Hi, I need you to design a six-axis servo dispenser for two-part glue. Our sensor plants still run the beads by hand, and the joints vary from shift to shift. Our own automation team will build about 60 a year for the group's lines and maintain them, so whatever wears must be a catalogue part that a fitter can swap with hand tools. Aim for €16,000 in parts and shop time. We have a machine shop with sheet-metal work, no budget for dedicated tooling, and two fitters to put them together.

The workpieces are 70 to 100 mm across, up to 50 mm high and up to 2 kg. Each gets a bead on top and one right round its side, in one clamping. I want 400 x 400 mm of working travel and 120 mm up and down, at 300 mm/s, with the bead repeating within 0.1 mm. The glue comes in 100 ml twin cartridges, 1 to 1: two 29 mm barrels side by side, 24 mm bore, 125 mm long, with separate outlets. It needs up to 16 bar. Once mixed it sets in minutes, faster when warm, so nothing we keep may hold mixed glue.

It stands inside the line's guarded cell, in a bay 1.2 m wide, 1.1 m deep and 2.1 m high. That includes everything that moves, and the hoses. Our lift truck takes 200 kg. You get 220 V single phase with 1.5 kW, shop air at 7 bar, and a chiller with 6 mm hose. The stop button must take the torque off all six axes, and nothing may drop when it does.

## Design

## What the bead asks for

The needle must reach the top of a 50 mm part, then its side all round, without re-clamping. That takes three straight axes, a tilt and a spin. The sixth axis presses the glue.

I size the drives for 3 m/s². Estimated moving masses are 25 kg on X, 15 kg on Y and 15 kg on Z. Tilted flat, a 50 mm part has its top 143 mm from the tilt axis, so angular play counts there.

## Move the work or the head

| Choice | Taken | Loses, and why |
|---|---|---|
| Front-to-back travel | Work moves on Y under a fixed bridge: 15 kg x 3 = 45 N | Moving bridge: about 53 kg, 160 N, and a drive at each side to stop it racking |
| Reaching the side | Work tilts and spins: about 4 N m | Tilting the head: 11 kg at 0.3 m is 32 N m, and its 607 mm length plus 400 mm of travel leave only 0.19 m of the 1.2 m bay for hoses |
| X and Y drive | Ball screw, 10 mm lead | Belt on a 24-tooth, 5 mm pulley: 2π x 0.64/0.12 = 34 N from the same motor where X needs 75 N, so it needs a gearbox and brings its play |
| Pressing the glue | Servo screw on both pistons | Air pressure: flow then follows viscosity, which changes as the glue warms |

The head leans 30°. The valve stands upright on a slanted manifold, so the needle stays vertical.

## Heights under the needle

The needle tip works from 950 down to 830 mm above the floor. The level platen is at 893 mm, which leaves 57 mm for the part. The tilt axis is at 800 mm, so at 90° the needle touches the side of parts from 60 mm across.

The axis stands 128.5 mm above the table. The round platen's edge swings at √(93² + 60²) = 111 mm and clears it by 18 mm. The spin motor, 32 mm longer for its brake, swings at √(102² + 20²) = 104 mm and clears it by 25 mm. A 50 mm high part can't be turned right over, because its top stands 143 mm from the axis.

## Six drives

| Axis | Needs | Has |
|---|---|---|
| X | 25 x 3 = 75 N | 2π x 0.64 x 0.9/0.010 = 360 N |
| Y | 45 N | 360 N |
| Z | 15 x (9.8 + 3) = 192 N | 715 N from 400 W |
| Plunger | 1.6 MPa x 905 mm² = 1,450 N | 1,500 N, set by the drive's torque limit |
| Tilt | 2 kg at 118 mm, plus cradle: about 4 N m | 22 N m through 50 to 1 |
| Spin | 2 kg, 20 mm off centre, tilted: 0.4 N m | 2.9 N m through 10 to 1 |

At 300 mm/s the screws turn at 1,800 rpm; the motors are rated for 3,000.

Tilt gets a strain wave reducer. Five arcminutes of planetary play would be 0.21 mm at 143 mm; one arcminute is 0.04 mm. Spin acts at 71 mm at most, where three arcminutes are 0.06 mm. The price aim therefore gives spin an ordinary geared stage.

## Bridge and slides

X and Y share bed, saddle, bearing housing, motor mount and end plate, so 60 machines a year need 120 or more of each. The X load hangs about 160 mm ahead of the X bed. That 39 N m over rails 100 mm apart is 196 N per block, against a rating of 11.4 kN.

A closed aluminium box, 152.4 x 38.1 x 6.35 mm, backs the X bed. Slit open, the same section would have a fiftieth of its torsion constant.

The posts are milled aluminium channels of about 6.3 kg each. In steel the pair would add 24 kg and could break the 200 kg limit.

The cabinet is a welded frame and won't be flat. A 12.7 mm steel deck is therefore shimmed onto it at its screws. The seats for the Y slide and both posts are ground in one plane.

## Where A and B meet

A and B run separately from the cartridge through manifold and valve. They first meet at the mouth of a disposable mixer, which holds at most 0.4 ml (3.2 mm bore x 48 mm). One hand nut releases mixer and needle. The mixer stands in a cooled sleeve, and a temperature controller switches the chiller.

At 1,500 N the barrels see 17 bar and 9 MPa in their walls. Peak force is 2,000 N. Each 9.5 mm push rod then carries 1,000 N, against a buckling load of about 13 kN over 244 mm. If one side blocks, its barrel takes all 2,000 N: 44 bar and 24 MPa, which the cartridge's maker must confirm. Two M6 ties lead the thrust from the nose plate back into the cradle. The thrust acts 50 mm above the bed and the ties sit at 28 mm, so they see up to 2,000 x 50/28 = 3,570 N, or 89 MPa.

## Materials and processes at 60 a year

| Pieces | Material | Process | What it asks of the shape |
|---|---|---|---|
| Frame | S235 box tube | Sawn, drilled, welded | Square cuts, 2 mm of play at the deck screws |
| Deck | S235 plate | Laser, seats ground | All seats at one level |
| Floor brackets | S235 plate | Laser, bend, powder coat | Inside radius equal to thickness |
| Panels, hoods, post covers | DC01 sheet | Laser, bend, powder coat | Inside radius equal to thickness |
| Beam shroud, Z cover, side strips | 5052 sheet | Laser, some bent | Few bends |
| Beds, saddles, posts, head blocks | 6061-T6 plate | Milled; X, Y and Z beds anodised | Holes in up to six faces, so mostly more than two set-ups |
| Cable drum, hub | 6061-T6 bar | Turned | Sizes inside stock bar |
| Push rods, pivot pin | 304 bar | Turned | Threads and seats at the ends |
| Screws, rails, motors, reducers, valve, most electrics | Bought | – | Catalogue faces |

## Leads that follow six axes

X and Y have cable chains. The spin motor's leads wind half a turn on a 70 mm drum at the front trunnion, which covers ±180° of tilt without a slip ring. The plunger's leads pass to the head in a free bow between two clips. Coolant enters behind the beam, outside the electrical cabinet.

## Building and servicing it

The frame is welded and coated, then gets its feet and deck. Each slide is built on the bench. Y and the rotary unit go on first, then bridge, Z slide and head. The X, Y and Z beds and the posts are squared, reamed in place and dowelled. Panels close the cabinet. The two fitters' heaviest lift is the deck, about 45 kg; their hours for 60 a year are still to be worked out. In the cell, an M8 anchor fixes the bracket beside each leg to the floor, with a nut under and over its foot to suit the levelling.

For a new cartridge the plunger draws back and two screws free the press plate. The cartridge is laid in and pushed home until its tab drops behind a ledge.

## Check against the brief

| Target | Verdict |
|---|---|
| Part size, 2 kg | Met: 57 mm of height, side reached from 60 mm across |
| Beads on top and side | Met from about 7 mm above the platen; lower down, the mixer's nut meets it. The platen is round, 120 mm across, and clears the valve body (60 mm against 35 + 30 = 65 mm); a square one's corners would meet the body below about 12 mm. Does any bead sit lower? Then the platen must shrink to 100 mm, to pass the nut (50 mm against 35 + 17 = 52 mm), and its pin holes and corner threads must move inward; below about 3 mm the needle's hub still meets it. The clamp, which must leave top and side free, isn't in the model yet |
| 400 x 400 x 120 mm, 300 mm/s | Met: 410 x 410 x 130 mm between buffers, at 1,800 of 3,000 rpm |
| Bead within 0.1 mm | To be tested: play in tilt and spin can take 0.04 + 0.06 = 0.10 mm, which leaves nothing for slides and needle. Spin needs a stage with less play, or a preload against it |
| 16 bar | To be tested: it takes 1,450 of 1,500 N, which leaves 50 N for the friction of pistons and rods. If they take more, the torque limit must rise, as far as the cartridge allows |
| No mixed glue in kept parts | Missed in part: A and B first touch at the mixer's mouth. The valve's end face there needs a wipe at each change. The mixer needs two separate inlets that seal on the valve's outlets, and a valve with a spigot to match; whether both can be bought slim enough for the side bead must still be checked. They must go in before release, and the model doesn't have them yet |
| Bay | Met: about 1.05 m wide, 0.95 m deep and under 1.9 m high, at the ends of travel and with hoses |
| 200 kg | Estimated at 160 to 180 kg; to be weighed |
| 1.5 kW | Met: before losses, the axes' working loads add up to about 0.2 kW and the 24 V side takes 70 W; with half lost, that draws 0.54 kW |
| Stop | Met. The brakes of Z, tilt and spin close in about 20 ms while the drives still hold, and after 0.3 s the safety relay's delayed contacts take the torque off all six axes. Stopping from 300 mm/s takes 0.3/3 = 0.1 s of that. Without the delay, Z would sink about 2 mm from rest. Without its brake, spin would let an off-centre part turn when tilted; the brake holds 0.3 x 10 = 3 N m against 0.4 N m. Z's holds 2π x 1.3/0.010 = 817 N against 147 N, tilt's 1.3 x 50 = 65 N m against 4 N m. The plunger has no brake, but its 2 kg put only 0.003 N m on the motor, less than the gearhead's friction |
| Catalogue wear parts | Met, except that the two-inlet mixer and its valve are still to be found; the pivot bearing and the rod bushes are press fits and need a puller or a vice |
| €16,000 | Not costed: prices and shop hours must be added up before release; shared slide pieces, the plain spin stage (if a preload lets it stay) and no dedicated tooling serve it |

Weak spots, which stay open:
- The needle can be driven into the level platen, so the controller must let the tip below 895 mm only while tilt stands at 90°. The top edge of a part 50 mm high and 100 mm across swings up to 800 + √(143² + 50²) = 951 mm, and the tip rises only to 950 mm, so the controller must turn tilt only with the needle moved aside. Both locks are still to be programmed.
- Loose on its feet, the machine tips at a backward push of about 225 N at the top of the hood (160 x 9.81 x 0.246/1.718). Four brackets of 6.35 mm steel on the side sills therefore tie it to the floor, and it mustn't run before they are bolted down. At a hard push of 600 N, each front bracket holds (600 x 1.718 - 386)/(2 x 0.60) = 540 N; its M8 anchor must be rated for 2 kN.
- Short sheet edges that the chamfer cutter can't reach need a file at assembly.

design.py (build123d, millimetres) builds the pieces and their assembly, and ends with product, the parts list, where each made piece names the folder of its shop programs. Its other words: bodies: what moves as one, the first standing still; joins: how the copies of a body hold; joints: a tree, each at 0 in the pose drawn; holds_by: the pair that keeps a setting, or hand, or load; flexible: thin and springy; stops: copies that meet at the end of a range; couples: gears, screws, belts and cables; followers: pushed along until they touch; cables: drawn only; order: each copy with the way it comes from, and how far; show: about six seconds of the product at work; pushed: stays until it is moved on; in_place: wound, tied or threaded where it sits; yearly: how many are made in a year; spec: the ratings, loads, sizes and flows of such a product; turn: leaves its place by turning; drives: what moves each axis; tools: tool points with their payload; unit: two parts of one bought reducer or screw; tolerances: datums, sizes and fits that matter, by piece. Part 1 of 7:

FILE: design.py
"""Six-axis servo dispenser for two-part glue: X, Z and plunger on a bridge; Y, tilt and spin under the work."""
import math
from functools import cache

from build123d import *


UP, DOWN, LEFT, RIGHT, FRONT, BACK = (0, 0, 1), (0, 0, -1), (-1, 0, 0), (1, 0, 0), (0, -1, 0), (0, 1, 0)
MIDDLE = [(0, 0)]


def both(size, middle=0):
    return (middle - size / 2, middle + size / 2)


def row(count, pitch, middle=0):
    return [middle + (k - (count - 1) / 2) * pitch for k in range(count)]


def grid(first, second):
    return [(a, b) for a in first for b in second]


def circle_of(count, diameter, start=0):
    turns = [math.radians(start + 360 * k / count) for k in range(count)]
    return [(diameter / 2 * math.cos(t), diameter / 2 * math.sin(t)) for t in turns]


def shifted(pattern, a, b):
    return [(p + a, q + b) for p, q in pattern]


# Stock and fasteners
SHEET, BRACKET_T, COVER_T, STRIP_T, PLATE_T = 1.21, 1.9, 2.66, 3.04, 6.35
FOLD = 2 * SHEET  # outside radius of a bend
PITCH = {3: 0.5, 4: 0.7, 5: 0.8, 6: 1, 8: 1.25, 16: 2}
TAP_DRILL = {3: 2.5, 4: 3.3, 5: 4.2, 6: 5, 8: 6.8, 16: 14}
CLEARANCE = {3: 3.4, 4: 4.5, 5: 5.5, 6: 6.6, 8: 9}
COUNTERBORE = {3: 6.2, 4: 7.8, 5: 9.5, 6: 11, 8: 14.5}
CAP_HEAD = {3: (5.5, 2.5), 4: (7, 3), 5: (8.5, 4), 6: (10, 5), 8: (13, 6)}  # ISO 4762: head, key
BUTTON_HEAD = {3: (5.7, 2), 4: (7.6, 2.5), 5: (9.5, 3)}  # ISO 7380: head, key
LEAD_IN, EDGE_BREAK = 0.5, 0.3
DOWEL_D, DOWEL_L, LONG_DOWEL_L, DOG_L, DOG_IN = 4, 12, 20, 28, 7
LONG_DOWEL_IN = 8  # long dowels go into holes that are reamed through both pieces once the axes are squared
DOWEL_SLIP = DOWEL_D + 0.03  # a pair of short dowels is tight in one piece, and slips into the other
CLINCH_HOLE, G_EIGHTH, GROMMET, WIDE_GROMMET = 5.4, 9.728, (20, 16), (25, 19)
RIVET_NUT, RIVET_HEAD_T = {4: (6, 9, 10, 4.5), 5: (7, 10, 12, 5.5)}, 1  # hole, head, body length, thread length
CLIP_LEGS, WASHER_T = 2.6, 0.8

# Cabinet
WIDTH, DEPTH, DECK_Z, FLOOR_GAP = 679, 701, 586, 96
DECK_T, SEAT_Z = 12.7, DECK_Z - 0.5  # the seats of Y slide and posts are ground in one plane, and the deck is shimmed on the frame at its screws
TUBE, TOP_RAIL_H = 38.1, 25.4
TUBE_WALL, TUBE_CORNER = 3, 1.2
FRAME_TOP = DECK_Z - DECK_T
CLEAR_W, CLEAR_D = WIDTH - 2 * TUBE, DEPTH - 2 * TUBE
SILL_Z = FLOOR_GAP + TUBE
CLEAR_H = FRAME_TOP - TOP_RAIL_H - SILL_Z
PANEL_Z = SILL_Z + CLEAR_H / 2
PANEL_GAP, PANEL_RIM, PANEL_CORNER, CABLE_CORNER = 2.5, 15, 42, 100
TAB, TAB_HOLE = 30, 12
LEG_X, LEG_Y = both(WIDTH - TUBE), both(DEPTH - TUBE)
DECK_SCREWS = row(3, 180)  # along each top rail
DECK_HOLE, DECK_WASHER = 9, (5.3, 15, 1.2)  # 2 mm of play all round for the welded frame
FLOOR_SCREWS = grid(row(3, 220), both(CLEAR_D + 22))
FOOT_D, FOOT_PLATE, FOOT_PLATE_T = 80, 50.8, 15.875
FOOT_X = both(CLEAR_W - FOOT_PLATE)
FEET = [(x, y, z) for x in FOOT_X for y, z in ((FOOT_PLATE / 2 - CLEAR_D / 2, FLOOR_GAP), (LEG_Y[1], FLOOR_GAP - FOOT_PLATE_T))]  # the rear pair stands under the sill, behind the bridge
FLOOR_BRACKET, FLOOR_BRACKET_Y = (40, 46, 116), both(540)  # width, reach and height; one beside each leg
ANCHOR_X, ANCHOR_LIFT = 28, 14  # the bracket's foot hangs this far above the floor, between two nuts of its anchor
FLOOR_BRACKET_HOLES = grid(both(24), [FLOOR_GAP + TUBE / 2 - ANCHOR_LIFT])
FAN, FAN_T, FAN_FLANGE, FAN_HOLES = 120, 25, 4, grid(both(105), both(105))

# Front and rear panel, from their middles, the second size downward
SCREEN_AT, SCREEN, SCREEN_CUT, SCREEN_DEEP = (10, -134), (113, 81), (104, 72), 28
SCREEN_CLAMPS = grid(both(90), both(40))
BREAKER_AT, BREAKER, BREAKER_DEEP = (163, 44), (63, 45), 62
USB_AT, PENDANT_SOCKET_AT = (-232, -175), (-232, -146)
USB_HOLES, D_SUB_HOLES = grid(both(29), [0]), grid(both(33.3), [0])  # D-sub shell A
INLET_AT, INLET_HOLES = (-230, 176), grid(both(40), [0])  # IEC 60320 C14
PANEL_EARTH_AT, SILL_EARTH_AT, DECK_EARTH_AT = (-186, 177), (313, 120), (272, 150)

# Mounting plate, from its middle
PLATE, PLATE_Z = (642, 356), 362
PLATE_Y = CLEAR_D / 2 - RIVET_HEAD_T - PLATE_T
LEG_Z, LEG_HOLES = (FRAME_TOP + FLOOR_GAP) / 2, grid(row(3, 130), [-8])
PLATE_SCREWS = [(side * (LEG_X[1] + inward), LEG_Z + z - PLATE_Z) for side in (-1, 1) for z, inward in LEG_HOLES]
DRIVE, DRIVES, DRIVE_HOLES = (40, 150, 150), grid(row(6, 55, -128), [72]), grid([0], both(164))
CONTROLLER, CONTROLLER_AT, CONTROLLER_HOLES = (150, 120, 36), (140, 75), grid(both(162), both(90))
DUCT, DUCT_AT, DUCT_HOLES = (560, 30, 40), (0, -42), grid(row(3, 250), [0])
SUPPLY, SUPPLY_AT, SUPPLY_HOLES = (159, 97, 30), (-210, -118), grid(both(117), both(77))
BOARD, BOARD_AT, BOARD_HOLES, BOARD_LIFT = (100, 70, 1.6), (-40, -118), grid(both(90), both(60)), 8
BOARD_SENSORS, BOARD_COILS, BOARD_OUTLETS = grid(row(5, 12, -10), (27, 17)), grid(row(3, 16, 14), [-27]), [(27, 27), (27, 17), (38, 17)]
BOARD_POWER, BOARD_SAFETY, BOARD_BUS, BOARD_BRAKES = (-31, -27), (38, 3), (2, 3), (-14, -27)
DIN_AT, DIN_L, DIN_SHORT, DIN_H = (115, -118), 170, 100, 7.5  # EN 60715, 35 mm
CONTACTOR_X, RELAY_X, TERMINALS_X = 45, 8, -38
CONTACTOR, RELAY, TERMINALS, BREAKER_CASE = (45, 78, 70, 88, 4), (22.5, 96, 84, 110, 4), (62, 48, 40, 47, 12), (BREAKER[0], 84, 52, 68, 3)  # width, height, shoulder, nose, poles
FILTER, FILTER_AT, FILTER_HOLES = (50, 64, 30), (250, -118), grid(both(62), [0])
EARTH_BAR, EARTH_AT, EARTH_HOLES, EARTH_WAYS = (10, 104, 12), (297, -105), grid([0], both(116)), row(14, 7)
PLUG_H = 10
DRIVE_PORTS = {"mains": 60, "bus": 36, "safe torque off": 12, "brake output": -12, "encoder": -36, "motor": -60}

# On the deck
BUTTON_PLATE, BUTTON_PLATE_AT, BUTTON_CUT = (100, 190), (243, -208), (78, 176)
BUTTON_PLATE_HOLES = grid(both(89), [0])
SMALL_BUTTONS = [(-22, 68), (-22, 22), (-22, -24), (20, -72)]
START_AT, LAMP_AT, STOP_AT = (-22, -70), (20, 60), (20, -22)
PENDANT_AT, PENDANT_L, PENDANT_HEAD_W, PENDANT_GRIP_W, PENDANT_SEAM, PENDANT_H = (114, -328), 180, 120, 92, 14, 34

# Ball screw drives. A slide's x runs along its screw, away from the motor, and its z up from the bed
AXIS_H = 22
SCREW_D, JOURNAL_D, JOURNAL_L, LOCK_THREAD_L, TAIL_D, TAIL_L = 16, 12, 36, 14, 10, 11
NUT_D, NUT_FLANGE_D, NUT_FLANGE_T, NUT_FLATS, NUT_HOLES = 28, 48, 10, 40, circle_of(4, 38, 45)
LEAD, PLUNGER_LEAD = 10, 5
NUT_L, LOCK_NUT = {LEAD: 47, PLUNGER_LEAD: 40}, (21, 7.6)
FIXED_BEARING, TAIL_BEARING, PIVOT_BEARING = (12, 28, 8), (10, 26, 8), (15, 32, 9)  # 7001, 6000, 6002
PAIR_L, SPACER_L, SPACER_D, SHIM_T = 2 * FIXED_BEARING[2], 7, 16.5, 0.5
HOUSING_W, HOUSING_LIP, HOUSING_BACK, HOUSING_BORE = 60, 3, 21, 23
HOUSING_FEET, HOUSING_ROWS, MOUNT_GAP = both(48), (-13.5, -2.5), 0.8
SUPPORT_DOWEL, SUPPORT_DOWEL_IN, HOUSING_DOWEL = 7, 5, sum(HOUSING_ROWS) / 2  # one dowel sets each bearing of a screw in line with the rails; the screw squares its plate
MOUNT_HOLES, MOTOR_BACK, COUPLING_ROOM = grid(both(28), both(28)), 83, (34, 49)
COUPLING_D, COUPLING_L, COUPLING_HUB, COUPLING_BACK, CLAMP_R = 30, 35, 11, 54.5, 10.5
CLAMPS = grid([CLAMP_R], both(COUPLING_L - COUPLING_HUB, -COUPLING_BACK))
BUFFER_D, BUFFER_L, SHORT_BUFFER_L = 15, 15, 10
OVERRUN, BRAKING = 5, 3  # from the end of the working travel to the buffer, and from the limit sensor to the buffer
RAIL_SINK, COVER_H, COVER_RIM, COVER_SCREW_H, EAR_H, END_T, COVER_POST_W = 1, 56, 13.5, 49, 61, 12, 11
COVER_PLAY = 1.4  # outlasts the scatter of a folded width
SENSOR, SENSOR_SEAT, SENSOR_SPOT, FLAG_L = (25, 8, 7.4), 5, 4, 12  # it switches at a spot this far beyond its screw

# Servo motors: flange, its thickness, pilot, bolt circle, screw, shaft, its length
FRAME_60, FRAME_40 = (60, 8, 50, 70, 5, 14, 30), (40, 5, 30, 46, 4, 8, 25)
MOTOR_HOLES, SMALL_MOTOR_HOLES = circle_of(4, FRAME_60[3], 45), circle_of(4, FRAME_40[3], 45)
STACK_100, STACK_200, STACK_400, BRAKE_L, ENCODER_L = 46, 44, 70, 32, 28

# Profile rails: height, waist, screw, pitch, sink; blocks: height, gap, width, length, steel length, holes, thread depth
RAIL_W = 15
RAIL, RAIL_BLOCK = (15, 11, 4, 60, 5.3), (28, 4.3, 34, 61.4, 39.4, (26, 26), 5)
MINI_RAIL, MINI_BLOCK = (10, 12.6, 3, 40, 4.5), (16, 4, 32, 42.1, 26.7, (20, 25), 4)

# X and Y slides, which share their pieces
TRAVEL = 400
BED_L, BED_W, BED_T = 558, 156, 15
RAIL_L, RAIL_X, RAIL_Y = 536, 2, both(100)
RAIL_HOLES = grid(row(9, RAIL[3], RAIL_X), RAIL_Y)
BLOCKS = grid(both(62, RAIL_X), RAIL_Y)
BLOCK_HOLES = [p for at in BLOCKS for p in shifted(grid(*map(both, RAIL_BLOCK[5])), *at)]
SADDLE_L, SADDLE_W, SADDLE_H, SADDLE_WEB, NUT_FACE = 104, 172, 44, 28, 44
SADDLE_SEAT = RAIL_BLOCK[0] - RAIL_SINK
SHOULDER = -(TRAVEL / 2 + OVERRUN + SADDLE_WEB + SHORT_BUFFER_L + HOUSING_LIP)
TAIL = TRAVEL / 2 + OVERRUN + SADDLE_L / 2 + SHORT_BUFFER_L
NEAR_BUFFERS, FAR_BUFFERS = grid(both(38), [28]), grid(RAIL_Y, [36])
BED_HOLES, BED_END_HOLES, GUARD_HOLES = grid((-225, -135, 135, 225), both(56)), (-72, -46, 46, 72), row(3, 200)
COVER_W, CHEEK_W, TABLE_T, GUARD_GAP, GUARD_H, FLAP_H = 139, 14, 10, 1, 46, 59
COVER_POSTS = grid([-TAIL - END_T / 2], both(COVER_W - 2 * COVER_T - COVER_POST_W))
UNDER_HOLES = grid((*(SHOULDER + x for x in HOUSING_ROWS), TAIL + END_T / 2), HOUSING_FEET)
SCREW_DOWELS, EAR_DOWELS = grid((SHOULDER + HOUSING_DOWEL, TAIL + END_T / 2), [SUPPORT_DOWEL]), grid([0], both(SADDLE_W - CHEEK_W))
BED_DOWELS, BED_END_DOWELS = grid(both(360), [28]), both(77)
EAR_HOLES = grid(both(80), both(SADDLE_W - CHEEK_W))
SENSOR_Y = 73
SENSORS = grid(both(TRAVEL + 2 * (OVERRUN - BRAKING) + FLAG_L, (SADDLE_L + FLAG_L) / 2 - SENSOR_SPOT), [SENSOR_Y])
SENSOR_WAYS, SENSOR_WAY_D = shifted(SENSORS, -28, -2), 10
FLAG_HOLES = grid([SENSOR_Y - 2], (32, 40))
X_AT, Y_AT = -60, 10  # where the saddles stand, from mid-travel
Y_SLIDE_X, Y_SLIDE_Y = -30, 66

# Bridge
POST_FRONT, POST_TOP, BEAM_Z = 195, 1260, 1168
SIDE_T, SIDE_W, RIB_H, RIB_Y = 25, 110, 30, (34, 50)  # a post is a channel, with the cables between its two ribs
POST_W, POST_D = (WIDTH - BED_L) / 2, SIDE_W + 2 * SHEET
POST_X, POST_Y = (BED_L + SIDE_T) / 2, POST_FRONT + POST_D / 2
POST_FOOT = (96, 124, 15)
POST_BASE = SEAT_Z + POST_FOOT[2]
SEAT_MARGIN = 3
DECK_SEATS = [(both(BED_W + 2 * SEAT_MARGIN, Y_SLIDE_X), (Y_SLIDE_Y - BED_L / 2 - SEAT_MARGIN, DEPTH / 2 + SEAT_MARGIN)),
              *[(both(POST_FOOT[0] + 2 * SEAT_MARGIN, x), both(POST_FOOT[1] + 2 * SEAT_MARGIN, POST_Y)) for x in both(2 * POST_X)]]
POST_SCREWS = row(4, 150, 858)
POST_BOLTS, POST_FOOT_BOLTS = grid((0, 33), both(sum(RIB_Y))), [*grid([-32], both(90)), (36, 0)]
POST_DOWELS, POST_FOOT_DOWELS = grid([0], both(50)), grid([-32], both(50))
WAY_D, POST_WAYS = 24, grid([LEG_X[1] - POST_X], both(42))  # cable ways under the posts
BEAM_FACE = POST_FRONT + COVER_H
BEAM_BOLTS = [(BEAM_FACE + BED_T / 2 + 0.5 - POST_Y, BEAM_Z + z) for z in BED_END_HOLES]
X_SENSOR_WAY = (20, 1250)
BEAM_TUBE = (BED_L - 2, 152.4, 38.1, 6.35)
BEAM_BACK = BED_T + BEAM_TUBE[2]
SHROUD_W, SHROUD_HOLES = 183, grid(row(3, 240), both(110))
X_COVER_L, X_COVER_HOLES = 612, grid(both(596), both(106))
MOTOR_BOX_X, MOTOR_BOX_Z = -414, BEAM_Z - COVER_W / 2
MOTOR_BOX_HOLES = both(70)
VENT, VENTS = (32, 4), grid((-373, -329), row(10, 15, 1177))
X_PLATE_L = 114
POST_OUTLETS, REGULATOR_Z, REGULATOR_HOLES = (1196, 1162), 1000, grid(both(18), [52])  # on the back of the right post

# Cable chains
CHAIN_L, CHAIN_W, CHAIN_BASE, CHAIN_TOP = 40, 42, 18, 12  # an end bracket, from the middle of its two bores
CHAIN_D, CHAIN_BORES = 18, both(20)
CHAIN_FLAT_HOLES, CHAIN_EDGE_HOLES = grid([0], both(16)), grid(both(26), [-13])
CHAIN_Y, TRAY_Z, TRAY_X, TRAY_END_X = 331, 1150, (-275, 275), 40
TRAY_SCREWS = grid(row(3, 180), [20])
UNIONS, CHILLER_SOCKET_AT = grid(both(32, 238), [-8]), (188, -8)  # coolant in and out, and the lead that switches the chiller: in the tray, outside the cabinet
CHAIN_ARM_Z, CHAIN_ARM_W = 1265, 60
CHAIN_LEAN, CHAIN_FOOT, CHAIN_SLOPE, CHAIN_SEAT = 20, 30, 35, 15  # the Y chain bends in one plane, which rises from the deck to the table
DECK_WAY, DECK_CHAIN_Y, TABLE_CHAIN_AT = (-230, 104), 165, (72, 100)
CHAIN_FOOT_HOLES = grid([-22], both(24))

# Z slide, from the saddle as it stands
Z_AT, Z_UP, Z_DOWN = 1165, 20, 100  # the needle works from 57 mm over the level platen down to 30 mm over the tilt axis
SLIM_W, SLIM_T = 114, 12
MINI_L, MINI_Y = 240, both(80)
MINI_SEAT = MINI_BLOCK[0] - RAIL_SINK
SLIM_WEB, SLIM_BUFFERS = 47, grid(MINI_Y, [23])
Z_SADDLE_L, Z_SADDLE_W, Z_WING = 76, 132, (31, 43)
Z_TOP, Z_SHOULDER = -381, -272
Z_TAIL, Z_STOP = Z_DOWN + OVERRUN + Z_SADDLE_L / 2 + BUFFER_L, -(Z_UP + OVERRUN + Z_SADDLE_L / 2 + BUFFER_L)
Z_RAIL_X = Z_TAIL - 3 - MINI_L / 2
Z_RAIL_HOLES = grid(row(6, MINI_RAIL[3], Z_RAIL_X), MINI_Y)
Z_BLOCKS = grid(both(44), MINI_Y)
Z_BLOCK_HOLES = [p for at in Z_BLOCKS for p in shifted(grid(*map(both, MINI_BLOCK[5])), *at)]
Z_BED_HOLES = grid((-68, 62), both(44))
Z_BED_DOWELS, Z_SCREW_DOWELS = grid(both(120), [52]), grid((Z_SHOULDER + HOUSING_DOWEL, Z_TAIL + END_T / 2), [SUPPORT_DOWEL])
Z_COVER_W, Z_COVER_BAND = 97, (26, 0.4)  # a sunk band runs down its middle
Z_COVER_POSTS = grid([Z_TOP + 14], both(Z_COVER_W - 2 * COVER_T - COVER_POST_W))
Z_UNDER_HOLES = grid((*(Z_SHOULDER + x for x in HOUSING_ROWS), Z_STOP - END_T / 2, Z_TAIL + END_T / 2), HOUSING_FEET) + Z_COVER_POSTS
Z_SIDE_HOLES, Z_TOP_HOLES = row(4, 160, -100), both(100)
Z_ARM_HOLES = grid([Z_AT - CHAIN_ARM_Z - 36], both(40))
Z_CLIP_AT = (-250, 45)  # holds the plunger's leads up, clear of the beam
Z_SENSORS = grid(both(Z_UP + Z_DOWN + 2 * (OVERRUN - BRAKING) + Z_SADDLE_L, (Z_DOWN - Z_UP) / 2 - SENSOR_SPOT), [25.5])
SOLENOID_AT, SOLENOID_HOLES = (-342, 18), grid(both(20), [-11])
ADAPTER, ADAPTER_X, ADAPTER_ROWS = (350, 148, 10), 12, both(120)
ADAPTER_HOLES, ADAPTER_SCREWS = grid(row(17, 20, 10), ADAPTER_ROWS), grid(both(60), ADAPTER_ROWS)
HOOD_W, HOOD_H, HOOD_Z, HOOD_BASE_T = 112, 164, (-50, 60), 8
HOOD_SCREWS, HOOD_WAY = (-30, 40), (-30, 82, 22)
HOOD_WINDOW = ((-100, -20), (35, 85))  # in its right side, beside the motor
DISPLAY, DISPLAY_CUT, DISPLAY_DOWN = (82, 45), (71, 33), 27
HOOD_OUTLETS = grid((-28, 20), [HOOD_WAY[0]])

# Head: x runs down the plunger to the underside of the nose plate
LEAN, NOSE_X, NOSE_Z = 30, -74, 1014
STROKE, PLUNGER_BACK = 140, BRAKING  # the plunger stands at its rear sensor, where the cartridge is changed
HEAD_L, HEAD_H, GLUE_H, BARRELS = 564, 70, 50, both(29)
NOSE_T, CRADLE_W, CRADLE_END, YOKE_X, GUIDE_X, GUIDE_T = 14, 100, -172, -174, -247, 15
P_TAIL = GUIDE_X - GUIDE_T
SLIDE_L = 100
P_SHOULDER = P_TAIL - STROKE - SLIDE_L - 2 * BUFFER_L - HOUSING_LIP
SLIDE_X = P_SHOULDER + HOUSING_LIP + BUFFER_L + SLIDE_L / 2 + PLUNGER_BACK
P_RAIL_X = SLIDE_X - PLUNGER_BACK + STROKE / 2
P_RAIL_HOLES = grid(row(6, MINI_RAIL[3], P_RAIL_X), MINI_Y)
P_BLOCKS = grid(both(56), MINI_Y)
P_BLOCK_HOLES = [p for at in P_BLOCKS for p in shifted(grid(*map(both, MINI_BLOCK[5])), *at)]
P_UNDER_HOLES = grid((*(P_SHOULDER + x for x in HOUSING_ROWS), GUIDE_X - GUIDE_T / 2), HOUSING_FEET)
YOKE_FEET, YOKE_SCREWS = grid([YOKE_X - END_T / 2], HOUSING_FEET), both(96)
P_SIDE_HOLES = row(5, 120, -280)
CRADLE_SIDE_HOLES = grid((-160, -40), [32])
HEAD_SIDE_SCREWS = grid(P_SIDE_HOLES, [-SLIM_T / 2]) + [(GUIDE_X - GUIDE_T / 2, GLUE_H)] + CRADLE_SIDE_HOLES
HEAD_COVER_TAB = grid(both(80), [HEAD_H - 11])
P_SENSORS = grid(both(STROKE - 2 * BRAKING + SLIDE_L, P_RAIL_X - SENSOR_SPOT), [36])
P_SENSOR_WAY, HEAD_CLIP_AT = (-552, 47), (-396, 0)
HEAD_BOLTS = [(-45, -18), (-45, 18), (-120, 0), (-198, -48)]
HEAD_DOWELS, P_SCREW_DOWELS = grid((-85, -165), [-30]), grid((P_SHOULDER + HOUSING_DOWEL, GUIDE_X - GUIDE_T / 2), [SUPPORT_DOWEL])
NOSE_SCREWS, CRADLE_SCREWS = grid([-NOSE_T / 2], (-40, -13, 13, 40)), grid((-23, -66), both(72))
NOSE_TIES, NOSE_TIE_SEAT, NOSE_DOWELS = grid(both(53), [28]), -7, grid([-NOSE_T / 2], both(53))  # the ties lead the plunger's thrust back into the cradle
PRESS_W, PRESS_SCREWS, PRESS_PAD_HOLES, SIGHT_AT, SIGHT_D = 48, grid([-36], both(78)), grid((-50, -130), both(28)), (-146, -14.5), 9
BARREL_D, BARREL_BORE, BARREL_L, BARREL_FLOOR, BARREL_BEAD = 29, 24, 125, 3, 1  # 100 ml twin cartridge, 1 to 1, thick-walled
NECK, SPOUTS, SPOUT_L, SPOUT_BORE = (17, 8), ((-5, 6), (5, 5)), 18, 3  # place and diameter of the outlets of A and B, unlike so that they can't be swapped
CARTRIDGE_TAB, TAB_CATCH, TAB_PLAY = (30, 4, 3), 2, 1.2  # its flange drops this far behind a ledge of the cradle, with this end play
PISTON_L, PISTON_CUP = 12, (20.5, 9)  # the cartridge's own pistons
PISTON_X, PISTON_WAY = BARREL_BEAD - NOSE_T - BARREL_L, BARREL_L - BARREL_BEAD - PISTON_L - BARREL_FLOOR
APPROACH = 30  # from there to the pistons of a full cartridge
PAD_X, PAD_L, PAD_D = PISTON_X + PISTON_CUP[1] - APPROACH, 11, 19.5
TONGUE_SLOT, TONGUE_LEAD = (PRESS_W + 1, BRACKET_T + 0.5), 1.5
ROD_D, ROD_THREAD, ROD_STUD, ROD_RELIEF = 9.525, 6, 10, (4.6, 2)
ROD_L = PAD_X - PAD_L - SLIDE_X - SLIDE_L / 2
BUSH_D = 12.7
BELT_C, PULLEY_TEETH, PULLEY_L, PULLEY_HUB, BELT_W = 107.5, 24, 28, 8, 15  # HTD 335-5M
BELT_BOX_Y, BELT_BOX_L, TOP_PLATE_T, BELT_BOX_SCREWS = (-145, 67), 43, 10, (-102, 27)
BELT_BOX_T, BELT_BOX_GAP, BELT_BOX_FRONT = 1.52, 0.8, HEAD_H + 2 * SHEET  # stiff enough to be tumbled
TOP_PLATE_HOLES = grid(row(3, 40, -4), [-SLIM_T / 2])
GEARHEAD = (19, 25, 32)  # output housing, ring gear, motor adapter
CAP_W, CAP_T, CAP_SEAT = 42, 7, 3
MANIFOLD_Y, MANIFOLD_T, MANIFOLD_FACE = (-38, 16), 36, (-2, 58)
MANIFOLD_SCREWS, MANIFOLD_SEAT, MANIFOLD_DOWELS = grid([0], both(25)), 43, grid([-26.5], both(22))
CORD, GLAND, PASSAGE_D = 1.5, (2.3, 2), 3.8  # a gland this much wider than its spout, and this deep, squeezes the O-ring by 23 %
MIXER_D, MIXER_BORE, ELEMENTS, ELEMENT_L = 6.4, 3.2, 16, 3  # the disposable mixer stands in the valve's cooled sleeve
MIXER_TOP, MIXER_BELL, LUER = 42, (5, 4), (4, 6)  # ISO 80369-7 Luer tip
MIXER_END, SLEEVE_NOSE, HUB_FLANGE = MIXER_TOP - ELEMENTS * ELEMENT_L - 2, (9, 7), (7.8, 1.5)
VALVE, VALVE_X, VALVE_Z, NEEDLE_L = (22, 34, 95), -131, 960, 30
VALVE_INLETS, STEMS, STEM_SEAT, STEM_LIFT = grid([0], (50, 41)), grid([0], both(10)), 54, 2  # A and B
VALVE_SCREWS, VALVE_DOWELS = grid(both(25), [45.5]), grid([0], (9, 29))
VALVE_PORTS, PROBE_PORT = [(0, 83), (8, 63), (0, 49), (0, 30)], (-9, 63)  # opening air, vent, coolant out and in
LOOP_ABOVE = [(-88, 198, 1768), (-150, 135, 1736), (-186, 118, 1645), (-226, 112, 1545), (-266, 105, 1460)]  # corners of the tied tubes from the hood to the valve
LOOP_BELOW = [(-340, 56, 1080), (-300, 48, 1030), (-245, 38, 1018)]

# Tilt and spin unit, from the point where its axes cross
TILT_AT = (-42, 76, 800)  # high enough for platen and spin motor to clear the table at any tilt
TABLE_X = (-121, 130)
TILT_H = TILT_AT[2] - SEAT_Z - BED_T - EAR_H - TABLE_T
UPRIGHT_W, UPRIGHT_T, REAR_HEAD_D, ARCH_DROP = 80, 18, 110, 8
UPRIGHT_SCREWS, UPRIGHT_DOWELS = row(3, 30), [15]  # one dowel each: the trunnions square the uprights before the screws are tightened
CRADLE_L, STAGE_W, ARM_T, SHELF = 140, 85, 12, (19, 29)
ARM_SCREWS = grid(both(64), both(CRADLE_L - ARM_T))
PIVOT_GAP, PIVOT_D, PIVOT_IN, PIVOT_COLLAR, PIVOT_TAP = 33, 12, 6, 19, 12
PIVOT_BODY_D, DRUM_D, DRUM_FLANGE, DRUM_L, DRUM_SCREW = 36, 70, (75, 3), 31, [(0, -26)]  # the spin drive's leads wind on the drum at 7.5 times their diameter
DRUM_BORE = PIVOT_BODY_D + 0.4
ARM_DROP, ARM_CLIP_AT, TABLE_CLIP_AT = 57, (21, -49), (-76, 65)
REDUCER_L, REDUCER_D, REDUCER_FLANGE, REDUCER_PILOT, OUTPUT_PILOT = 38, 72, (93, 10), 67, 20  # strain wave size 20
REDUCER_HOLES, OUTPUT_HOLES = circle_of(6, 82), circle_of(6, 32)
GENERATOR_HUB_D, GENERATOR_HUB, GENERATOR_SCREW_Z = 26, (5, 31), 11  # two set screws fix the wave generator along the motor shaft
UPRIGHTS_Y = (-CRADLE_L / 2 - PIVOT_GAP - UPRIGHT_T / 2, CRADLE_L / 2 + REDUCER_L + UPRIGHT_T / 2)
TILT_ON_TABLE = (TILT_AT[1] - Y_SLIDE_Y - Y_AT, Y_SLIDE_X - TILT_AT[0])
TABLE_SCREWS = shifted(grid(UPRIGHTS_Y, UPRIGHT_SCREWS), *TILT_ON_TABLE)
TABLE_DOWELS = shifted(grid(UPRIGHTS_Y, [-x for x in UPRIGHT_DOWELS]), *TILT_ON_TABLE)
STAGE_H, STAGE_TABLE_D, STAGE_TOP, STAGE_HOLES = 27, 70, 33, grid(both(70), both(70))
PINION_AT, STAGE_NECK = (0, -30), (42, 20)
HUB_D, HUB_H, HUB_BORE, HUB_PILOT, REGISTER = 88, 21, 24, 36, 2
HUB_HOLES, PLATEN_SCREWS, PLATEN_DOWEL = circle_of(4, 48, 45), circle_of(4, 70), [(25, 26)]
W_SENSOR, W_SENSOR_LIFT, HUB_DOG_Z = [(-SENSOR_SPOT, -60)], 31, 3  # the tilt sensor stands close behind its thin dog
PLATEN_D, PLATEN_T = 120, 10  # round, to clear the valve at the side bead
PLATEN_GRID, PLATEN_PINS = [p for p in grid(row(4, 25), row(4, 25)) if math.hypot(*p) > 25], grid(both(104), [0])


def frame_at(origin, x_dir, z_dir):
    return Plane(origin, x_dir, z_dir).location


def across(x, y=0, z=0):
    """Where a piece stands across a slide: its z runs along the screw."""
    return frame_at((x, y, z), BACK, RIGHT)


# Where the sub-assemblies stand
FRONT_PANEL = frame_at((0, -DEPTH / 2, PANEL_Z), RIGHT, BACK)
REAR_PANEL = Rot(0, 0, 180) * FRONT_PANEL
SIDE_PANELS = [Rot(0, 0, a) * frame_at((WIDTH / 2, 0, PANEL_Z), BACK, LEFT) for a in (0, 180)]
OPENINGS = [(FRONT_PANEL, CLEAR_W), (REAR_PANEL, CLEAR_W), *((side, CLEAR_D) for side in SIDE_PANELS)]
FANS = [SIDE_PANELS[0] * Pos(0, 0, SHEET + FAN_T) * Rot(0, 180, 0), SIDE_PANELS[1] * Pos(0, 0, SHEET)]  # air comes in on the left and leaves on the right
EARTH_STUDS = [Pos(*SILL_EARTH_AT, SILL_Z), *(face * Pos(*PANEL_EARTH_AT, SHEET) for face in (*SIDE_PANELS, REAR_PANEL, FRONT_PANEL))]
DECK_EARTH = frame_at((*DECK_EARTH_AT, FRAME_TOP), RIGHT, DOWN)
TABS = [face * Pos(a * w / 2, b * CLEAR_H / 2, SHEET) * Rot(0, 0, 90 * k) for face, w in OPENINGS for k, (a, b) in enumerate(((-1, -1), (1, -1), (1, 1), (-1, 1)))]
FLOOR_BRACKETS = [Rot(0, 0, turn) * Pos(WIDTH / 2 + RIVET_HEAD_T, y, ANCHOR_LIFT) for turn in (180, 0) for y in FLOOR_BRACKET_Y]
ELECTRICS = frame_at((0, PLATE_Y, PLATE_Z), RIGHT, FRONT)
BREAKER_SEAT = FRONT_PANEL * Pos(*BREAKER_AT, SHEET + BREAKER_DEEP) * Rot(180, 0, 0)
BUTTONS = Pos(*BUTTON_PLATE_AT, DECK_Z + BRACKET_T)
PENDANT = Pos(*PENDANT_AT, DECK_Z)
PENDANT_PLUG = frame_at((0, 0, 20), RIGHT, FRONT)
PENDANT_PLUGS = [PENDANT * PENDANT_PLUG, FRONT_PANEL * Pos(*PENDANT_SOCKET_AT, -2) * Rot(180, 0, 0)]
POSTS = [Pos(-POST_X, POST_Y, 0), Pos(POST_X, POST_Y, 0)]
POST_FEET = [POSTS[0] * Pos(0, 0, SEAT_Z) * Rot(0, 0, 180), POSTS[1] * Pos(0, 0, SEAT_Z)]
POST_BACK = frame_at((LEG_X[1], POST_FRONT + POST_D, 0), LEFT, BACK)
REGULATOR = POST_BACK * Pos(0, REGULATOR_Z)
Y_SLIDE = frame_at((Y_SLIDE_X, Y_SLIDE_Y, SEAT_Z + BED_T), BACK, UP)
X_SLIDE = frame_at((0, BEAM_FACE, BEAM_Z), RIGHT, FRONT)
Z_FACE = BEAM_FACE - EAR_H - TABLE_T - SLIM_T
Z_SLIDE = frame_at((X_AT, Z_FACE, Z_AT), DOWN, FRONT)
HEAD_FACE = Z_FACE - EAR_H - ADAPTER[2] - SLIM_T
HEAD = Pos(NOSE_X, HEAD_FACE, NOSE_Z) * Rot(0, LEAN, 0) * frame_at((0, 0, 0), DOWN, FRONT)
Y_SADDLE, X_SADDLE, P_SADDLE = Y_SLIDE * Pos(Y_AT, 0), X_SLIDE * Pos(X_AT, 0), HEAD * Pos(SLIDE_X, 0)
Y_SCREW, X_SCREW = Y_SLIDE * across(SHOULDER, 0, AXIS_H), X_SLIDE * across(SHOULDER, 0, AXIS_H)
Z_SCREW, P_SCREW = Z_SLIDE * across(Z_SHOULDER, 0, AXIS_H), HEAD * across(P_SHOULDER, 0, AXIS_H)
Y_MOTOR, X_MOTOR, Z_MOTOR = (screw * Pos(0, 0, -MOTOR_BACK) for screw in (Y_SCREW, X_SCREW, Z_SCREW))
HOOD = Z_SLIDE * across(Z_TOP - HOOD_BASE_T)
HOOD_FRONT = HOOD * frame_at((0, HOOD_Z[1], 0), RIGHT, FRONT)
THERMOSTAT = HOOD_FRONT * Pos(0, DISPLAY_DOWN - HOOD_H)
COVER = Pos(0, 0, COVER_H + COVER_T) * Rot(180, 0, 0)
SIDES = [frame_at((0, y, 0), RIGHT, FRONT) for y in (-SLIM_W / 2, SLIM_W / 2 + STRIP_T)]
SOLENOID = Z_SLIDE * frame_at((SOLENOID_AT[0], -SLIM_W / 2 - STRIP_T, SOLENOID_AT[1]), RIGHT, FRONT)
YOKE_BEVELS = [(Pos(0, HEAD_H, END_T), PRESS_W + 10, TONGUE_LEAD)]
BAR_BEVELS = [(Rot(0, 0, turn) * frame_at((0, END_T / 2, TONGUE_SLOT[1]), LEFT, DOWN), PRESS_W, TONGUE_LEAD) for turn in (0, 180)]
HEAD_TOP = HEAD * across(-HEAD_L - TOP_PLATE_T)
P_GEARHEAD = HEAD * frame_at((-HEAD_L, -BELT_C, AXIS_H), FRONT, LEFT)
P_MOTOR = P_GEARHEAD * Pos(0, 0, -sum(GEARHEAD))
PULLEYS = [P_GEARHEAD * Pos(x, 0, TOP_PLATE_T + 2) for x in (0, -BELT_C)]
OUTLET = Pos(VALVE_X, HEAD_FACE - GLUE_H, VALVE_Z)
MANIFOLD = HEAD * Pos(0, 0, GLUE_H)
VALVE_SEAT = MANIFOLD.inverse() * OUTLET
TIES = [Plane((Vector(a) + b) / 2, z_dir=Vector(b) - a).location for run in (LOOP_ABOVE[2:], LOOP_BELOW) for a, b in zip(run, run[1:])]
TILT = Pos(TILT_AT)
REDUCER = TILT * frame_at((0, CRADLE_L / 2 + REDUCER_L, 0), RIGHT, FRONT)
W_MOTOR = REDUCER * Pos(0, 0, -UPRIGHT_T) * Rot(0, 0, 270)
GENERATOR_SCREWS = [Rot(0, 0, turn) * frame_at((GENERATOR_HUB_D / 2, 0, GENERATOR_SCREW_Z), BACK, RIGHT) for turn in (90, 180)]
PIVOT = TILT * frame_at((0, -CRADLE_L / 2, 0), RIGHT, FRONT)
FRONT_UPRIGHT = PIVOT * Pos(0, 0, PIVOT_GAP)
STAGE = TILT * Pos(0, 0, SHELF[1])
R_MOTOR = STAGE * Pos(*PINION_AT, -STAGE_NECK[1]) * Rot(0, 0, 90)
HUB = STAGE * Pos(0, 0, STAGE_TOP)
ARM_CLIP = PIVOT * Pos(*ARM_CLIP_AT) * Rot(0, 0, 180)
TABLE_CLIP = Y_SADDLE * frame_at((TABLE_CLIP_AT[0], SADDLE_W / 2, TABLE_CLIP_AT[1]), UP, BACK)
Z_CLIP = Z_SLIDE * frame_at((*Z_CLIP_AT, -SLIM_T), RIGHT, DOWN)
HEAD_CLIP = HEAD * frame_at((*HEAD_CLIP_AT, -SLIM_T), RIGHT, DOWN) * Rot(0, 0, -LEAN)
TRAY = Pos(0, CHAIN_Y, TRAY_Z)
TRAY_END = Pos(TRAY_END_X, CHAIN_Y, TRAY_Z + CHAIN_BASE)
ARM_END = Pos(X_AT, CHAIN_Y, CHAIN_ARM_Z + BRACKET_T + CHAIN_BASE)
SLOPE = Pos(0, 0, 2 * BRACKET_T) * Rot(0, -CHAIN_LEAN, 0) * Pos(0, 0, -BRACKET_T)
ON_SLOPE = SLOPE * frame_at((CHAIN_SEAT, 0, CHAIN_W / 2), FRONT, LEFT)
ON_TABLE = frame_at((*TABLE_CHAIN_AT, EAR_H + TABLE_T + BRACKET_T), BACK, DOWN)
TABLE_END = Y_SADDLE * ON_TABLE * ON_SLOPE
CHAIN_RUN = (TABLE_END.position.Z - DECK_Z - ON_SLOPE.position.Z) / math.tan(math.radians(CHAIN_LEAN))
ON_DECK = Pos(round(TABLE_END.position.X - CHAIN_RUN - ON_SLOPE.position.X), DECK_CHAIN_Y, DECK_Z)
DECK_END = ON_DECK * ON_SLOPE
FLOOR_EARTH = Pos(250, 60, SILL_Z + RIVET_HEAD_T + SHEET)  # earth studs on the sheets that house or carry motor leads
LEFT_POST_EARTH, RIGHT_POST_EARTH = frame_at((SHEET - WIDTH / 2, POST_Y, 700), BACK, RIGHT), frame_at((WIDTH / 2 - SHEET, POST_Y, 700), FRONT, LEFT)
MOTOR_BOX_EARTH = frame_at((-375, POST_FRONT + POST_D - SHEET, 1135), RIGHT, FRONT)
TRAY_EARTH, ARM_EARTH = TRAY * frame_at((140, -10, 0), BACK, UP), Pos(X_AT - 18, 270, CHAIN_ARM_Z + BRACKET_T)
HOOD_EARTH = HOOD * frame_at((-42, HOOD_Z[0] + SHEET, -60), LEFT, BACK)


# Features, used inside a BuildPart

def on(way, level, pattern=MIDDLE):
    """Places on the face that looks that way and lies at that level; the pattern gives the other two coordinates."""
    k = [abs(c) for c in way].index(1)
    return [frame_at((*p[:k], level, *p[k:]), BACK if k == 0 else RIGHT, way) for p in pattern]


def plan(places):
    return [(at.position.X, at.position.Y) for at in places]


def on_sides(width, pattern):
    return on(FRONT, -width / 2, pattern) + on(BACK, width / 2, pattern)


# Pairs of blind dowel holes, which are reamed to position in each piece
PINNED = {
    "Saddle": on(UP, SADDLE_H, EAR_DOWELS),
    "Y table": on(DOWN, SADDLE_H, EAR_DOWELS),
    "X plate": on(DOWN, SADDLE_H, EAR_DOWELS),
    "Head adapter": on(UP, ADAPTER[2], plan(Z_SLIDE.inverse() * HEAD * Pos(*p) for p in HEAD_DOWELS)),
    "Head bed": on(DOWN, -SLIM_T, HEAD_DOWELS) + on(UP, 0, NOSE_DOWELS),
    "Nose plate": on(FRONT, 0, [(y, x) for x, y in NOSE_DOWELS]) + on(UP, 0, shifted(MANIFOLD_DOWELS, 0, GLUE_H)),
    "Manifold": on(LEFT, 0, MANIFOLD_DOWELS) + [VALVE_SEAT * at for at in on(LEFT, VALVE[0] / 2, VALVE_DOWELS)],
}
HALF_IN, IN_BED, DRIVEN_IN = Pos(0, 0, -DOWEL_L / 2), Pos(0, 0, SUPPORT_DOWEL_IN - DOWEL_L), Pos(0, 0, -LONG_DOWEL_IN)


def block(x, y, z, radius=0, mode=Mode.ADD):
    """A rectangle over the spans x and y, with that corner radius, extruded over the span z."""
    with BuildSketch(Plane.XY.offset(min(z))) as outline:
        with Locations((sum(x) / 2, sum(y) / 2)):
            Rectangle(abs(x[1] - x[0]), abs(y[1] - y[0]))
        if radius:
            fillet(outline.vertices(), radius)
    extrude(outline.sketch, abs(z[1] - z[0]), mode=mode)


def pocket(x, y, z, radius=0):
    block(x, y, z, radius, Mode.SUBTRACT)


def prism(corners, z, radius=0, mode=Mode.ADD):
    with BuildSketch(Plane.XY.offset(z[0])) as outline:
        Polygon(*corners, align=None)
        if radius:
            fillet(outline.vertices(), radius)
    extrude(outline.sketch, z[1] - z[0], dir=UP, mode=mode)


def hexagon(flats, z, mode=Mode.ADD):
    prism(circle_of(6, flats / math.cos(math.pi / 6)), z, mode=mode)


def turned(profile, mode=Mode.ADD):
    """A profile of (diameter, z), revolved about z."""
    with BuildSketch(Plane.XZ) as half:
        Polygon(*[(d / 2, z) for d, z in profile], align=None)
    revolve(half.sketch, Axis.Z, mode=mode)


def boss(d, places, height, mode=Mode.ADD):
    with Locations(*places):
        Cylinder(d / 2, height, align=(Align.CENTER, Align.CENTER, Align.MIN), mode=mode)


def disc(d, z, pattern=MIDDLE, mode=Mode.ADD):
    boss(d, on(UP, z[0], pattern), z[1] - z[0], mode)


def bore(d, z, pattern=MIDDLE):
    disc(d, z, pattern, Mode.SUBTRACT)


def drilled(d, places, depth=200, point=False):
    with Locations(*places):
        Cylinder(d / 2, depth, align=(Align.CENTER, Align.CENTER, Align.MAX), mode=Mode.SUBTRACT)
        if point:
            with Locations((0, 0, -depth)):
                Cone(0, d / 2, 0.3 * d, align=(Align.CENTER, Align.CENTER, Align.MAX), mode=Mode.SUBTRACT)


def seat(d, places, depth=200):
    """A reamed or bored H7 hole with its lead-in."""
    drilled(d, places, depth)
    with Locations(*places):
        Cone(d / 2, d / 2 + LEAD_IN, LEAD_IN, align=(Align.CENTER, Align.CENTER, Align.MAX), mode=Mode.SUBTRACT)


def dowel_holes(places, depth, d=DOWEL_D):
    seat(d, places, depth)
    drilled(DOWEL_D - 0.2, places, depth + 0.5, point=True)


def support_dowel(level, z):
    """The dowel hole in the foot of a ball screw's bearing plate."""
    dowel_holes(on(FRONT, level, [(SUPPORT_DOWEL, z)]), SUPPORT_DOWEL_IN + 0.5)


def tapped(m, places, depth=None):
    """Tapped through, or so deep with the tap drill three pitches deeper."""
    drilled(m, places, depth or 200)
    if depth:
        drilled(TAP_DRILL[m], places, depth + 3 * PITCH[m], point=True)


def cleared(m, places, depth=200):
    drilled(CLEARANCE[m], places, depth)


def counterbored(m, places):
    """Holes for cap screws whose heads bear at these places."""
    cleared(m, places)
    boss(COUNTERBORE[m], places, 100, Mode.SUBTRACT)


def passage(d, *corners):
    """A channel through these corners."""
    for start, end in zip(corners, corners[1:]):
        way = Vector(end) - start
        boss(d, [Plane(start, z_dir=way).location], way.length, Mode.SUBTRACT)
    for corner in corners[1:-1]:
        with Locations(corner):
            Sphere(d / 2 + 0.1, mode=Mode.SUBTRACT)


def bevel(edge, length, size, above=0):
    """What a chamfer mill takes off an edge that runs along that frame's x, and off what stands so far above it."""
    reach = size + LEAD_IN + above
    tip = edge * Pos(0, LEAD_IN, -size - LEAD_IN)
    with BuildSketch(Plane(tip * Plane.YZ.location)) as section:
        Polygon((0, 0), (reach, reach), (-reach, reach), align=None)
    extrude(section.sketch, length / 2, both=True, mode=Mode.SUBTRACT)
    with Locations(*[tip * Pos(x, 0) for x in both(length)]):
        Cone(0, reach, reach, align=(Align.CENTER, Align.CENTER, Align.MIN), mode=Mode.SUBTRACT)


def slots(size, pattern, t=SHEET):
    with BuildSketch() as openings:
        with Locations(*pattern):
            SlotOverall(*size)
    extrude(openings.sketch, t, mode=Mode.SUBTRACT)


def flange(way, level, span, leg, t=SHEET):
    """Folds a leg up from a sheet on z = 0, at an inside radius of t; its outer face looks that way and lies at that level."""
    out = Vector(way)
    middle = (level, sum(span) / 2, 0) if way[0] else (sum(span) / 2, level, 0)
    with BuildSketch(Plane(middle, out, out.cross(Vector(UP)))) as section:
        with BuildLine():
            RadiusArc((-2 * t, 0), (0, 2 * t), -2 * t)
            Polyline((0, 2 * t), (0, leg), (-t, leg), (-t, 2 * t))
            RadiusArc((-t, 2 * t), (-2 * t, t), t)
            Line((-2 * t, t), (-2 * t, 0))
        make_face()
    extrude(section.sketch, abs(span[1] - span[0]) / 2, both=True)


# Cabinet

def box_tube(length, width, height, wall=TUBE_WALL):
    with BuildSketch(Plane.YZ) as section:
        RectangleRounded(width, height, TUBE_CORNER)
        Rectangle(width - 2 * wall, height - 2 * wall, mode=Mode.SUBTRACT)
    extrude(section.sketch, length / 2, both=True)


@cache
def make_front_leg():
    with BuildPart() as leg:
        box_tube(FRAME_TOP - FLOOR_GAP, TUBE, TUBE)
    return leg.part


@cache
def make_rear_leg():
    with BuildPart() as leg:
        box_tube(FRAME_TOP - FLOOR_GAP, TUBE, TUBE)
        drilled(RIVET_NUT[5][0], on(FRONT, -TUBE / 2, LEG_HOLES), TUBE_WALL)  # rivet nuts for the mounting plate
    return leg.part


@cache
def make_cross_sill():
    with BuildPart() as sill:
        box_tube(CLEAR_W, TUBE, TUBE)
        drilled(RIVET_NUT[4][0], on(UP, TUBE / 2, [(x, y - LEG_Y[1]) for x, y in FLOOR_SCREWS if y > 0]), TUBE_WALL)  # rivet nuts for the floor
        drilled(19, on(DOWN, -TUBE / 2, grid(FOOT_X, [0])), TUBE_WALL)  # room for the rear feet's studs
    return sill.part


@cache
def make_side_sill():
    with BuildPart() as sill:
        box_tube(CLEAR_D, TUBE, TUBE)
        cleared(4, on(DOWN, -TUBE / 2), TUBE_WALL)  # vent for welding
        drilled(RIVET_NUT[5][0], on(BACK, TUBE / 2, [(x + y, 0) for x in FLOOR_BRACKET_Y for y, _ in FLOOR_BRACKET_HOLES]), TUBE_WALL)  # rivet nuts for the floor brackets
    return sill.part


@cache
def make_cross_bearer():
    with BuildPart() as bearer:
        box_tube(CLEAR_W, TUBE, TOP_RAIL_H)
        drilled(DECK_HOLE, on(UP, TOP_RAIL_H / 2, grid(DECK_SCREWS, [0])))
        drilled(DECK_WASHER[1] + 4, on(DOWN, -TOP_RAIL_H / 2, grid(DECK_SCREWS, [0])), TUBE_WALL)
    return bearer.part


@cache
def make_side_bearer():
    with BuildPart() as bearer:
        box_tube(CLEAR_D, TUBE, TOP_RAIL_H)
        drilled(DECK_HOLE, on(UP, TOP_RAIL_H / 2, grid(DECK_SCREWS, [0])))
        drilled(DECK_WASHER[1] + 4, on(DOWN, -TOP_RAIL_H / 2, grid(DECK_SCREWS, [0])), TUBE_WALL)
        drilled(WIDE_GROMMET[0], on(UP, TOP_RAIL_H / 2, [(POST_Y + y, 0) for _, y in POST_WAYS]))
    return bearer.part


@cache
def make_foot_plate():
    with BuildPart() as plate:
        block(both(FOOT_PLATE), both(FOOT_PLATE), both(FOOT_PLATE_T))
        tapped(16, on(UP, FOOT_PLATE_T / 2))
    return plate.part


@cache
def make_panel_tab():  # drilled and tapped after welding, through a template of its panel
    with BuildPart() as tab:
        prism([(0, 0), (TAB, 0), (TAB, 6), (6, TAB), (0, TAB)], (0, PLATE_T))
        tapped(5, on(UP, PLATE_T, [(TAB_HOLE, TAB_HOLE)]))
    return tab.part


@cache
def make_floor_bracket():  # its leg lies against the side sill, and its foot points outward
    t, w, tip = PLATE_T, FLOOR_BRACKET[0] / 2, FLOOR_BRACKET[1]
    with BuildPart() as bracket:
        prism([(2 * t, -w), (tip - 6, -w), (tip, 6 - w), (tip, w - 6), (tip - 6, w), (2 * t, w)], (0, t))
        flange(LEFT, 0, both(2 * w), FLOOR_BRACKET[2], t)
        cleared(6, on(LEFT, 0, FLOOR_BRACKET_HOLES), t)
        cleared(8, on(UP, t, [(ANCHOR_X, 0)]), t)
    return bracket.part

@cache
def make_deck():
    with BuildPart() as deck:
        block(both(WIDTH), both(DEPTH), (0, DECK_T), 1)
        for x, y in DECK_SEATS:
            pocket(x, y, (SEAT_Z - FRAME_TOP, DECK_T))
        pocket(*map(both, BUTTON_CUT, BUTTON_PLATE_AT), (0, DECK_T), 7)
        drilled(WAY_D, on(UP, DECK_T, plan(foot * Pos(*p) for foot in POST_FEET for p in POST_WAYS)))
        drilled(30, on(UP, DECK_T, [DECK_WAY, *plan([Y_MOTOR * Pos(50, 0, 20)])]))
        drilled(SENSOR_WAY_D, on(UP, DECK_T, plan(Y_SLIDE * Pos(*p) for p in SENSOR_WAYS)))
        tapped(6, on(UP, DECK_T, plan(Y_SLIDE * Pos(*p) for p in BED_HOLES)))
        tapped(8, on(UP, DECK_T, plan(foot * Pos(*p) for foot in POST_FEET for p in POST_FOOT_BOLTS)))
        seat(DOWEL_D, on(UP, DECK_T, plan([*(Y_SLIDE * Pos(*p) for p in BED_DOWELS), *(foot * Pos(*p) for foot in POST_FEET for p in POST_FOOT_DOWELS)])))
        tapped(4, on(UP, DECK_T, shifted(BUTTON_PLATE_HOLES, *BUTTON_PLATE_AT)))
        tapped(4, on(UP, DECK_T, plan(ON_DECK * Pos(*p) for p in CHAIN_FOOT_HOLES)))
        tapped(5, on(DOWN, 0, grid(DECK_SCREWS, LEG_Y) + grid(LEG_X, DECK_SCREWS)), 7)
        tapped(4, on(DOWN, 0, [DECK_EARTH_AT]), 7.5)  # left bare for the earth lug
    return deck.part


def panel_screws(opening):
    return grid(both(opening - 2 * TAB_HOLE), both(CLEAR_H - 2 * TAB_HOLE))


def panel(opening, top_corner=PANEL_CORNER):
    """A shallow tray that lies flush in an opening of the frame, on four corner tabs."""
    w, h = opening - 2 * PANEL_GAP, CLEAR_H - 2 * PANEL_GAP
    block(both(w - 2 * FOLD), both(h - 2 * FOLD), (0, SHEET), 1)
    for way, level, length in ((LEFT, -w / 2, h), (RIGHT, w / 2, h), (FRONT, -h / 2, w), (BACK, h / 2, w)):
        flange(way, level, both(length - 2 * (top_corner if way == FRONT else PANEL_CORNER)), PANEL_RIM)
    drilled(6.5, on(UP, SHEET, panel_screws(opening)))


@cache
def make_front_panel():
    with BuildPart() as front:
        panel(CLEAR_W)
        pocket(*map(both, SCREEN_CUT, SCREEN_AT), (0, SHEET))
        pocket(both(BREAKER[0] + 1, BREAKER_AT[0]), both(BREAKER[1] + 1, BREAKER_AT[1]), (0, SHEET))
        pocket(*map(both, (17, 9), USB_AT), (0, SHEET))
        pocket(*map(both, (26.5, 10), PENDANT_SOCKET_AT), (0, SHEET), 1)
        cleared(3, on(UP, SHEET, shifted(USB_HOLES, *USB_AT) + shifted(D_SUB_HOLES, *PENDANT_SOCKET_AT)))
    return front.part


@cache
def make_rear_panel():
    with BuildPart() as rear:
        panel(CLEAR_W)
        pocket(*map(both, (27.5, 20), INLET_AT), (0, SHEET), 2)
        cleared(3, on(UP, SHEET, shifted(INLET_HOLES, *INLET_AT)))
    return rear.part


@cache
def make_side_panel():
    with BuildPart() as side:
        panel(CLEAR_D, CABLE_CORNER)
        slots((42, 5), grid(both(47), row(11, 9)))
        cleared(4, on(UP, SHEET, FAN_HOLES))
    return side.part


@cache
def make_cabinet_floor():
    with BuildPart() as floor:
        w = CLEAR_W - 2 * PANEL_GAP
        block(both(w - 2 * FOLD), both(CLEAR_D + 38), (0, SHEET), 2)
        flange(LEFT, -w / 2, both(CLEAR_D - 10), PANEL_RIM)
        flange(RIGHT, w / 2, both(CLEAR_D - 10), PANEL_RIM)
        cleared(5, on(UP, SHEET, FLOOR_SCREWS))
    return floor.part


def din_holes(length):
    return grid(both(length - 16), [0])
